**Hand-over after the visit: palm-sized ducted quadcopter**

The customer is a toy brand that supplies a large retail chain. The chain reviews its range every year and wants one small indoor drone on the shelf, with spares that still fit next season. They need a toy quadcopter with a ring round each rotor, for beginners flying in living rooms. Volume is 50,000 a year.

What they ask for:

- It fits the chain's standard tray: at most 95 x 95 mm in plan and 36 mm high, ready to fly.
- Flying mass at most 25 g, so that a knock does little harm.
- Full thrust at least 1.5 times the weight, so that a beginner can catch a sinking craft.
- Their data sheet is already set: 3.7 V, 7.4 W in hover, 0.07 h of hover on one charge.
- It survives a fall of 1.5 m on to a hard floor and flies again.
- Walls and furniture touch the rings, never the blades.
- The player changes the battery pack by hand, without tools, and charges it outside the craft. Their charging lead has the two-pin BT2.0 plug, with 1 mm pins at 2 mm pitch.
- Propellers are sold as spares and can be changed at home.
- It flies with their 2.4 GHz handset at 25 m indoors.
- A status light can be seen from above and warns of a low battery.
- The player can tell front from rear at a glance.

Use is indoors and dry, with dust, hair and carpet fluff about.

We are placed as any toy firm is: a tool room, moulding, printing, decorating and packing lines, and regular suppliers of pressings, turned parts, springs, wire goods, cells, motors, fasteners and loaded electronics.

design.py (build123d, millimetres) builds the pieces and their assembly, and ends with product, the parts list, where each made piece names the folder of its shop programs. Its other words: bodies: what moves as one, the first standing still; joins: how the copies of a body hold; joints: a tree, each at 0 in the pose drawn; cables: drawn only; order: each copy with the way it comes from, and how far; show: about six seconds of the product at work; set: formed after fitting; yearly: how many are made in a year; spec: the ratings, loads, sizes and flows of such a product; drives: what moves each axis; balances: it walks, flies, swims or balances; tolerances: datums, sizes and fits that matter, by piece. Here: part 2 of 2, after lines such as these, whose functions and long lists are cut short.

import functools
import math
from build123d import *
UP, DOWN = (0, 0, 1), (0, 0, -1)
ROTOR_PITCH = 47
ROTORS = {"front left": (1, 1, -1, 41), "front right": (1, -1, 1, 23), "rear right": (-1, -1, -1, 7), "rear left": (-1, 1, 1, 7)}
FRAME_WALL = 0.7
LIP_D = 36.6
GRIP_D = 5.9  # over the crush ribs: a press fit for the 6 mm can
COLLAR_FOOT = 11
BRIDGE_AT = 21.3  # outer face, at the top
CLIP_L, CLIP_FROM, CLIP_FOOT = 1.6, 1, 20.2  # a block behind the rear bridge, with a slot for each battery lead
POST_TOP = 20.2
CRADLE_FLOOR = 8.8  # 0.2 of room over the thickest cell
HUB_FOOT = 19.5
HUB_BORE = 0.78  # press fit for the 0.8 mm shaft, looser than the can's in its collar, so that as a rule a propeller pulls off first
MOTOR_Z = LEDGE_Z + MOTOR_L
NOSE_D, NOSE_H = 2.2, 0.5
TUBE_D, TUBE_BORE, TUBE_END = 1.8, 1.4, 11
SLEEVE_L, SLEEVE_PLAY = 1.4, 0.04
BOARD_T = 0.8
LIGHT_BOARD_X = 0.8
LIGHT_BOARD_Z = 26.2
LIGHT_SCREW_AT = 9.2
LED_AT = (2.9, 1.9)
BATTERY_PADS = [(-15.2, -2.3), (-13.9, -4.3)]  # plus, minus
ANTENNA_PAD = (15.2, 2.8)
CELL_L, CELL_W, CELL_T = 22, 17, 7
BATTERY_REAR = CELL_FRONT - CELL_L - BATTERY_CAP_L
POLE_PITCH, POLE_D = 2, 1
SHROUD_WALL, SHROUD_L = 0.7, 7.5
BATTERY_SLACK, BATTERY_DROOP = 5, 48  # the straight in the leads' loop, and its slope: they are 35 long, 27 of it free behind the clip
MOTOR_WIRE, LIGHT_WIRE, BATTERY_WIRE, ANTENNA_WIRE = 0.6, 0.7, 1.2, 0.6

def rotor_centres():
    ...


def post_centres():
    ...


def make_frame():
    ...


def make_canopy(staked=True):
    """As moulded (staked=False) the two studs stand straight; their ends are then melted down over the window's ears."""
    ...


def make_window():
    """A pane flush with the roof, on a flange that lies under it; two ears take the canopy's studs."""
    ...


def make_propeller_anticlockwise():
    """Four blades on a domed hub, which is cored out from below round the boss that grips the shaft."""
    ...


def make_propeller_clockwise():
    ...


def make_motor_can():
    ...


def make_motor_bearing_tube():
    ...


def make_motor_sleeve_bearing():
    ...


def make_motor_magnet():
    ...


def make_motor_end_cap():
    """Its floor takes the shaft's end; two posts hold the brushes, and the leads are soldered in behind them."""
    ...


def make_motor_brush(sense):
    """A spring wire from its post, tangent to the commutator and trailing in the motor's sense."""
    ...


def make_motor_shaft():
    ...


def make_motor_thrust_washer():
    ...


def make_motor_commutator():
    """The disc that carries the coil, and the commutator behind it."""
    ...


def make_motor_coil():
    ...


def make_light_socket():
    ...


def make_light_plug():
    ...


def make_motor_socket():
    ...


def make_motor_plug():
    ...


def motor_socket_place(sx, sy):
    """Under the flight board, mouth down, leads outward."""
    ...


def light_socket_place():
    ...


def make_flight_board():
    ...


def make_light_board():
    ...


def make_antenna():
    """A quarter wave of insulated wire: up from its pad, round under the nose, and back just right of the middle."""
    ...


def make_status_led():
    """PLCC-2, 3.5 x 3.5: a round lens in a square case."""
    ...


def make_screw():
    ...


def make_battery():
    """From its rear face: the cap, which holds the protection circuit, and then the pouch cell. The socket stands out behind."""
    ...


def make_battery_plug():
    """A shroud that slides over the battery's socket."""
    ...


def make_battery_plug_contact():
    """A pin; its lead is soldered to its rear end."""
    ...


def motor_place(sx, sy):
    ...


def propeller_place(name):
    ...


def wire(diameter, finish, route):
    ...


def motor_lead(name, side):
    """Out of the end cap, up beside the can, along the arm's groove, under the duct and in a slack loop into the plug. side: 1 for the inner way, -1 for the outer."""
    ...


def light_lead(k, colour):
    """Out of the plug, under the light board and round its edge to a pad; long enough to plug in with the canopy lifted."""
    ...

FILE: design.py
def battery_lead(k, colour):
    """From its pad along the board, through its slot in the rear bridge, and in a loop into the plug. Unplugged, it stands out behind, over the battery's way."""
    x, y = BATTERY_PADS[k]
    bend, lying = 3.5 * BATTERY_WIRE, POST_TOP + BOARD_T + BATTERY_WIRE / 2
    mouth = Vector(BATTERY_REAR - SHROUD_L, (0.5 - k) * POLE_PITCH, CRADLE_FLOOR + CELL_T / 2)
    clip, back = Vector(FRAME_WALL - BRIDGE_AT - CLIP_L, y, lying), Vector(-1, 0, 0)
    slope, outward = (way.rotate(Axis.Y, -BATTERY_DROOP) for way in (back, Vector(UP)))
    knee = clip + (outward - Vector(UP)) * bend
    centre = knee + slope * BATTERY_SLACK - outward * bend
    return wire(BATTERY_WIRE, f"{colour} pvc", [
        ((x, y, lying), back), (clip, back), (knee, slope), (knee + slope * BATTERY_SLACK, slope), (centre + back * bend, DOWN),
        (centre + Vector(0, 0.6, -bend), (4, 1, 0)), (mouth, -back)])


if __name__ == "__main__":
    motors_cw, motors_ccw = ([motor_place(sx, sy) for sx, sy, sense, _ in ROTORS.values() if sense == hand] for hand in (-1, 1))
    sockets = [motor_socket_place(sx, sy) for sx, sy, *_ in ROTORS.values()]
    battery = Location((BATTERY_REAR, 0, CRADLE_FLOOR + CELL_T / 2))
    clockwise, anticlockwise = make_propeller_clockwise(), make_propeller_anticlockwise()
    can, bearing_tube, sleeve, magnet = make_motor_can(), make_motor_bearing_tube(), make_motor_sleeve_bearing(), make_motor_magnet()
    end_cap, brush, brush_ccw, shaft = make_motor_end_cap(), make_motor_brush(-1), make_motor_brush(1), make_motor_shaft()
    washer, commutator, coil = make_motor_thrust_washer(), make_motor_commutator(), make_motor_coil()
    motor_socket, motor_plug, screw = make_motor_socket(), make_motor_plug(), make_screw()
    assembly = Compound(children=[
        Location() * make_frame(),  # Frame-1
        Location() * make_canopy(),  # Canopy-1
        Location() * make_window(),  # Window-1
        propeller_place("front left") * clockwise,  # Black propeller CW-1
        propeller_place("front right") * anticlockwise,  # Black propeller CCW-1
        propeller_place("rear right") * clockwise,  # White propeller CW-1
        propeller_place("rear left") * anticlockwise,  # White propeller CCW-1
        *[place * can for place in motors_cw],  # Motor can
        *[place * bearing_tube for place in motors_cw],  # Motor bearing tube
        *[place * Pos(0, 0, z) * sleeve for place in motors_cw for z in (NOSE_H, SLEEVE_L - TUBE_END)],  # Motor sleeve bearing
        *[place * magnet for place in motors_cw],  # Motor magnet
        *[place * end_cap for place in motors_cw],  # Motor end cap
        *[place * Rot(0, 0, turn) * brush for place in motors_cw for turn in (0, 180)],  # Motor brush
        *[place * shaft for place in motors_cw],  # Motor shaft
        *[place * washer for place in motors_cw],  # Motor thrust washer
        *[place * commutator for place in motors_cw],  # Motor commutator
        *[place * coil for place in motors_cw],  # Motor coil
        *[place * can for place in motors_ccw],  # Motor can CCW
        *[place * bearing_tube for place in motors_ccw],  # Motor bearing tube CCW
        *[place * Pos(0, 0, z) * sleeve for place in motors_ccw for z in (NOSE_H, SLEEVE_L - TUBE_END)],  # Motor sleeve bearing CCW
        *[place * magnet for place in motors_ccw],  # Motor magnet CCW
        *[place * end_cap for place in motors_ccw],  # Motor end cap CCW
        *[place * Rot(0, 0, turn) * brush_ccw for place in motors_ccw for turn in (0, 180)],  # Motor brush CCW
        *[place * shaft for place in motors_ccw],  # Motor shaft CCW
        *[place * washer for place in motors_ccw],  # Motor thrust washer CCW
        *[place * commutator for place in motors_ccw],  # Motor commutator CCW
        *[place * coil for place in motors_ccw],  # Motor coil CCW
        Location((0, 0, POST_TOP)) * make_flight_board(),  # Flight board-1
        *[place * motor_socket for place in sockets],  # Motor socket
        *[place * motor_plug for place in sockets],  # Motor plug
        light_socket_place() * make_light_socket(),  # Light socket-1
        light_socket_place() * make_light_plug(),  # Light plug-1
        Location((LIGHT_BOARD_X, 0, LIGHT_BOARD_Z)) * make_light_board(),  # Light board-1
        Location((LIGHT_BOARD_X + LED_AT[0], LED_AT[1], LIGHT_BOARD_Z + BOARD_T)) * make_status_led(),  # Status LED-1
        Location((*ANTENNA_PAD, POST_TOP + BOARD_T)) * make_antenna(),  # Antenna-1
        *[Location((x, y, POST_TOP + BOARD_T)) * screw for x, y in post_centres()],  # Screw
        *[Location((LIGHT_BOARD_X, side * LIGHT_SCREW_AT, LIGHT_BOARD_Z), (180, 0, 0)) * screw for side in (1, -1)],  # Screw
        battery * make_battery(),  # Battery-1
        battery * make_battery_plug(),  # Battery plug-1
        *[battery * Pos(0, side * POLE_PITCH / 2) * make_battery_plug_contact() for side in (1, -1)],  # Battery plug contact
    ])

MOTOR = "brushed coreless motor 0615 {}, can 6 x 15, shaft 0.8 x 5, 3.7 V, 1 A, 55000 rpm free, 1.4 ohm"
MOTORS = {"": MOTOR.format("clockwise (red plus, blue minus)"), " CCW": MOTOR.format("anticlockwise (white plus, black minus)")}
BATTERY = "lithium polymer battery 701722, 3.7 V, 0.17 Ah, 30C, with protection circuit and BT2.0 socket"
BATTERY_PLUG = "keyed solder plug BT2.0, 2 mm pitch, 2 pins, 9 A"
PROPELLERS = ["Black propeller CW-1", "Black propeller CCW-1", "White propeller CW-1", "White propeller CCW-1"]
NUMBERS = range(1, len(ROTORS) + 1)
MOTOR_PIECES = {
    "Motor can": {"material": "steel, nickel plated", "finish": "nickel", "grams": 0.55},
    "Motor bearing tube": {"material": "brass", "finish": "brass", "grams": 0.09},
    "Motor sleeve bearing": {"material": "sintered bronze", "finish": "bronze", "grams": 0.01},
    "Motor magnet": {"material": "neodymium magnet", "finish": "nickel", "grams": 0.72},
    "Motor end cap": {"material": "PBT-GF30", "finish": "black plastic", "grams": 0.05},
    "Motor brush": {"material": "silver palladium wire", "finish": "silver", "grams": 0.001},
    "Motor shaft": {"material": "stainless steel 420, hardened", "finish": "steel", "grams": 0.075},
    "Motor thrust washer": {"material": "PTFE", "finish": "white plastic", "grams": 0.001},
    "Motor commutator": {"material": "copper segments on PBT", "finish": "brass", "grams": 0.03},
    "Motor coil": {"material": "enamelled copper wire", "finish": "copper", "grams": 0.27}}
MOTOR_FIXED = ["Motor can", "Motor bearing tube", "Motor magnet", "Motor end cap"]
MOTOR_TURNING = ["Motor shaft", "Motor thrust washer", "Motor commutator", "Motor coil"]
MOTOR_AT = dict(zip(ROTORS, [("", 1), (" CCW", 1), ("", 2), (" CCW", 2)]))
ROTOR_RPM = 30000  # at full throttle, with the cell sagging to 3.3 V; the blades then take 0.55 mN m and the four rotors lift about 40 gf


def motor_copy(piece, name):
    hand, n = MOTOR_AT[name]
    return f"{piece}{hand}-{n}"


def motor_copies(name):
    hand, n = MOTOR_AT[name]
    pairs = [f"{piece}{hand}-{k}" for piece in ("Motor sleeve bearing", "Motor brush") for k in (2 * n - 1, 2 * n)]
    return [motor_copy(piece, name) for piece in MOTOR_FIXED + MOTOR_TURNING] + pairs


def spin(*turns):
    return {f"{name} rotor": 360 * count for name, count in zip(ROTORS, turns)}


product = {
    "name": "Mini ducted quadcopter drone, toy",
    "yearly": 50000,
    "pieces": {
        "Frame": {"folder": "frame", "material": "PP", "finish": "black plastic"},  # the grade is a PP impact copolymer, so that the struts bend in a fall and don't crack
        "Canopy": {"folder": "canopy", "material": "ABS", "finish": "white plastic", "set": True},
        "Window": {"folder": "window", "material": "PC", "finish": "clear"},
        "Black propeller CW": {"folder": "propeller_cw", "material": "PP", "finish": "black plastic"},
        "White propeller CW": {"folder": "propeller_cw", "material": "PP", "finish": "white plastic"},
        "Black propeller CCW": {"folder": "propeller_ccw", "material": "PP", "finish": "black plastic"},
        "White propeller CCW": {"folder": "propeller_ccw", "material": "PP", "finish": "white plastic"},
        "Flight board": {"folder": "flight_board", "material": "FR4", "finish": "black"},
        "Light board": {"folder": "light_board", "material": "FR4", "finish": "black"},
        **{piece + hand: {"bought": motor, **words} for hand, motor in MOTORS.items() for piece, words in MOTOR_PIECES.items()},
        "Motor socket": {"bought": "board socket Pico-EZmate 78171-0002, 1.2 mm pitch, 2 pins, 3 A", "material": "LCP with gold plated pins", "finish": "white plastic", "grams": 0.03},
        "Motor plug": {"bought": "crimp plug Pico-EZmate 78172-0002, 1.2 mm pitch, 2 ways, 3 A on AWG 28", "material": "PBT with gold plated contacts", "finish": "black plastic", "grams": 0.03},
        "Light socket": {"bought": "board socket PicoBlade 53047-0310, 1.25 mm pitch, 3 pins, 1 A", "material": "PA6 with tinned brass pins", "finish": "white plastic", "grams": 0.07},
        "Light plug": {"bought": "crimp plug PicoBlade 51021-0300, 1.25 mm pitch, 3 ways, 1 A", "material": "PA6 with tinned bronze contacts", "finish": "white plastic", "grams": 0.06},
        "Status LED": {"bought": "white LED 3535, PLCC-2, 3.5 x 3.5, 2.8 V, 30 mA", "material": "PPA with a silicone lens", "finish": "#f4e8b8 plastic", "grams": 0.04},
        "Antenna": {"bought": "insulated solid wire 0.6 x 31, 2.4 GHz antenna", "material": "copper wire in pvc", "finish": "grey pvc", "grams": 0.05},
        "Screw": {"bought": "TAPPING 1.4x4", "finish": "blackened steel"},
        "Battery": {"bought": BATTERY, "material": "foil pouch, lithium polymer", "finish": "silver foil", "grams": 4.8},  # its cap and socket are plastic
        "Battery plug": {"bought": BATTERY_PLUG, "material": "PA6", "finish": "white plastic", "grams": 0.09},
        "Battery plug contact": {"bought": BATTERY_PLUG, "material": "brass, gold plated", "finish": "brass", "grams": 0.04},
    },
    "bodies": {"frame": ["Frame-1"],
               **{f"{name} rotor": [propeller, *(motor_copy(piece, name) for piece in MOTOR_TURNING)] for name, propeller in zip(ROTORS, PROPELLERS)}},
    "joins": [
        *[[motor_copy("Motor can", name), "Frame-1", "press"] for name in ROTORS],
        *[[propeller, motor_copy("Motor shaft", name), "press"] for propeller, name in zip(PROPELLERS, ROTORS)],
        *[[f"Motor socket-{n}", "Flight board-1", "solder"] for n in NUMBERS],
        *[[f"Motor plug-{n}", f"Motor socket-{n}", "press"] for n in NUMBERS],
        ["Light socket-1", "Flight board-1", "solder"],
        ["Antenna-1", "Flight board-1", "solder"],
        ["Status LED-1", "Light board-1", "solder"],
        ["Light plug-1", "Light socket-1", "press"],  # all plugs hold by friction and come off by hand
        ["Canopy-1", "Window-1", "stake"],
        ["Canopy-1", "Frame-1", "snap"],
        ["Battery-1", "Frame-1", "snap"],
        ["Battery plug-1", "Battery-1", "press"],
    ],
    "joints": [{"name": f"{name} rotor", "type": "hinge", "on": "frame", "moves": f"{name} rotor", "at": [x, y, MOTOR_Z], "axis": [0, 0, sense]}
               for (name, (_, _, sense, _)), (x, y) in zip(ROTORS.items(), rotor_centres())],
    "drives": [{"joint": f"{name} rotor", "by": [motor_copy("Motor can", name), motor_copy("Motor shaft", name)],
                "rated": 0.00055, "peak": 0.0016, "speed": 6 * ROTOR_RPM, "brake": False} for name in ROTORS],
    "balances": True,
    # Rail VBAT: the cell, 3.7 V (4.2 V full), 2 A in hover, 4.2 A at full throttle and 5 A on a full cell, by the red and black lead to flight board J1.
    # Rail +3V0: regulator U4 on the flight board, 3.0 V, 40 mA, for controller U1, inertial sensor U2 and radio U3.
    # Motors 1 to 4: VBAT, 1.05 A each (1.25 A on 4.2 V, 3 A if blocked), switched by MOSFETs Q1 to Q4 (5 A), through sockets J2 to J5 (3 A) and a pair of leads each.
    # Plus is pin 1 at every socket: the clockwise motors stand front left and rear right, the anticlockwise ones on the other diagonal.
    # Their return runs through shunt R16. The controller ramps the throttle to keep the sum at 5 A, and cuts all four within 0.2 s if it is 1 A more than the throttle asks.
    # Light board: VBAT, 20 mA on a full cell and 6 mA at the 3.2 V warning, switched by one line from the controller, through socket J6 and three leads.
    # Antenna: a quarter-wave wire on pad J7. There is no brake, encoder or switch: pulling the battery plug cuts the drives.
    "cables": [
        *[motor_lead(name, side) for name in ROTORS for side in (1, -1)],
        light_lead(0, "red"), light_lead(1, "black"), light_lead(2, "red"),
        battery_lead(0, "red"), battery_lead(1, "black"),
    ],
    # The battery leads lie on top of the flight board: they come down with it and are pressed into their slots, and their plug hangs behind the frame.
    "order": [
        {"put": ["Frame-1"]},
        *[{"put": motor_copies(name), "from": [0, 0, 1], "travel": 25} for name in ROTORS],
        {"group": "flight controller", "steps": [
            {"put": ["Flight board-1"]},
            {"put": [f"Motor socket-{n}" for n in NUMBERS], "from": [0, 0, -1], "travel": 6},
            {"put": ["Light socket-1", "Antenna-1"], "from": [0, 0, 1], "travel": 6}]},
        {"put": ["@flight controller"], "from": [0, 0, 1], "travel": 15},
        {"put": [f"Screw-{n}" for n in NUMBERS], "from": [0, 0, 1], "travel": 10},
        {"put": [f"Motor plug-{n}" for n in NUMBERS], "from": [0, 0, -1], "travel": 20},
        {"put": PROPELLERS, "from": [0, 0, 1], "travel": 10},
        {"group": "light", "steps": [{"put": ["Light board-1"]}, {"put": ["Status LED-1"], "from": [0, 0, 1], "travel": 5}]},
        {"group": "top", "steps": [
            {"put": ["Canopy-1"]},
            {"put": ["Window-1"], "from": [0, 0, -1], "travel": 16},
            {"put": ["@light"], "from": [0, 0, -1], "travel": 12},
            {"put": ["Screw-5", "Screw-6"], "from": [0, 0, -1], "travel": 14}]},
        {"put": ["Light plug-1"], "from": [0, 0, 1], "travel": 8},
        {"put": ["@top"], "from": [0, 0, 1], "travel": 12},
        {"put": ["Battery-1"], "from": [-1, 0, 0], "travel": 55},
        {"put": ["Battery plug-1", "Battery plug contact-1", "Battery plug contact-2"], "from": [-1, 0, 0], "travel": 25},
    ],
    "show": [
        {"light": True, "seconds": 0.5},
        {"move": spin(1, 1, 1, 1), "seconds": 1},
        {"move": spin(5, 5, 5, 5), "seconds": 1.5, "steady": True},
        {"move": spin(9, 7, 9, 7), "seconds": 1, "steady": True},
        {"move": spin(11, 9, 13, 11), "seconds": 1, "steady": True},
        {"move": spin(12, 10, 14, 12), "seconds": 1},
    ],
    # The fits of propellers and motors scatter toward tight: 0.01 to 0.07 of interference on a shaft, 0.08 to 0.2 at the crush ribs round a can.
    "tolerances": {
        "Frame": {"features": [{"at": [x, y, COLLAR_FOOT + 3], "d": GRIP_D, "size": [-0.1, 0.02]} for x, y in rotor_centres()]},
        **{propeller.removesuffix("-1"): {"features": [{"at": [0, 0, HUB_FOOT + 2], "d": HUB_BORE, "size": [-0.05, 0.01]}]} for propeller in PROPELLERS}},
    "spec": {"grams": 22.5, "size": [ROTOR_PITCH + LIP_D, ROTOR_PITCH + LIP_D, 32.5], "volts": 3.7, "watts": 7.4, "run_hours": 0.07, "rpm": ROTOR_RPM,
             "use": "toy", "drop_mm": 1500, "loads": [{"on": propeller, "newtons": 0.12, "way": UP} for propeller in PROPELLERS]},
}
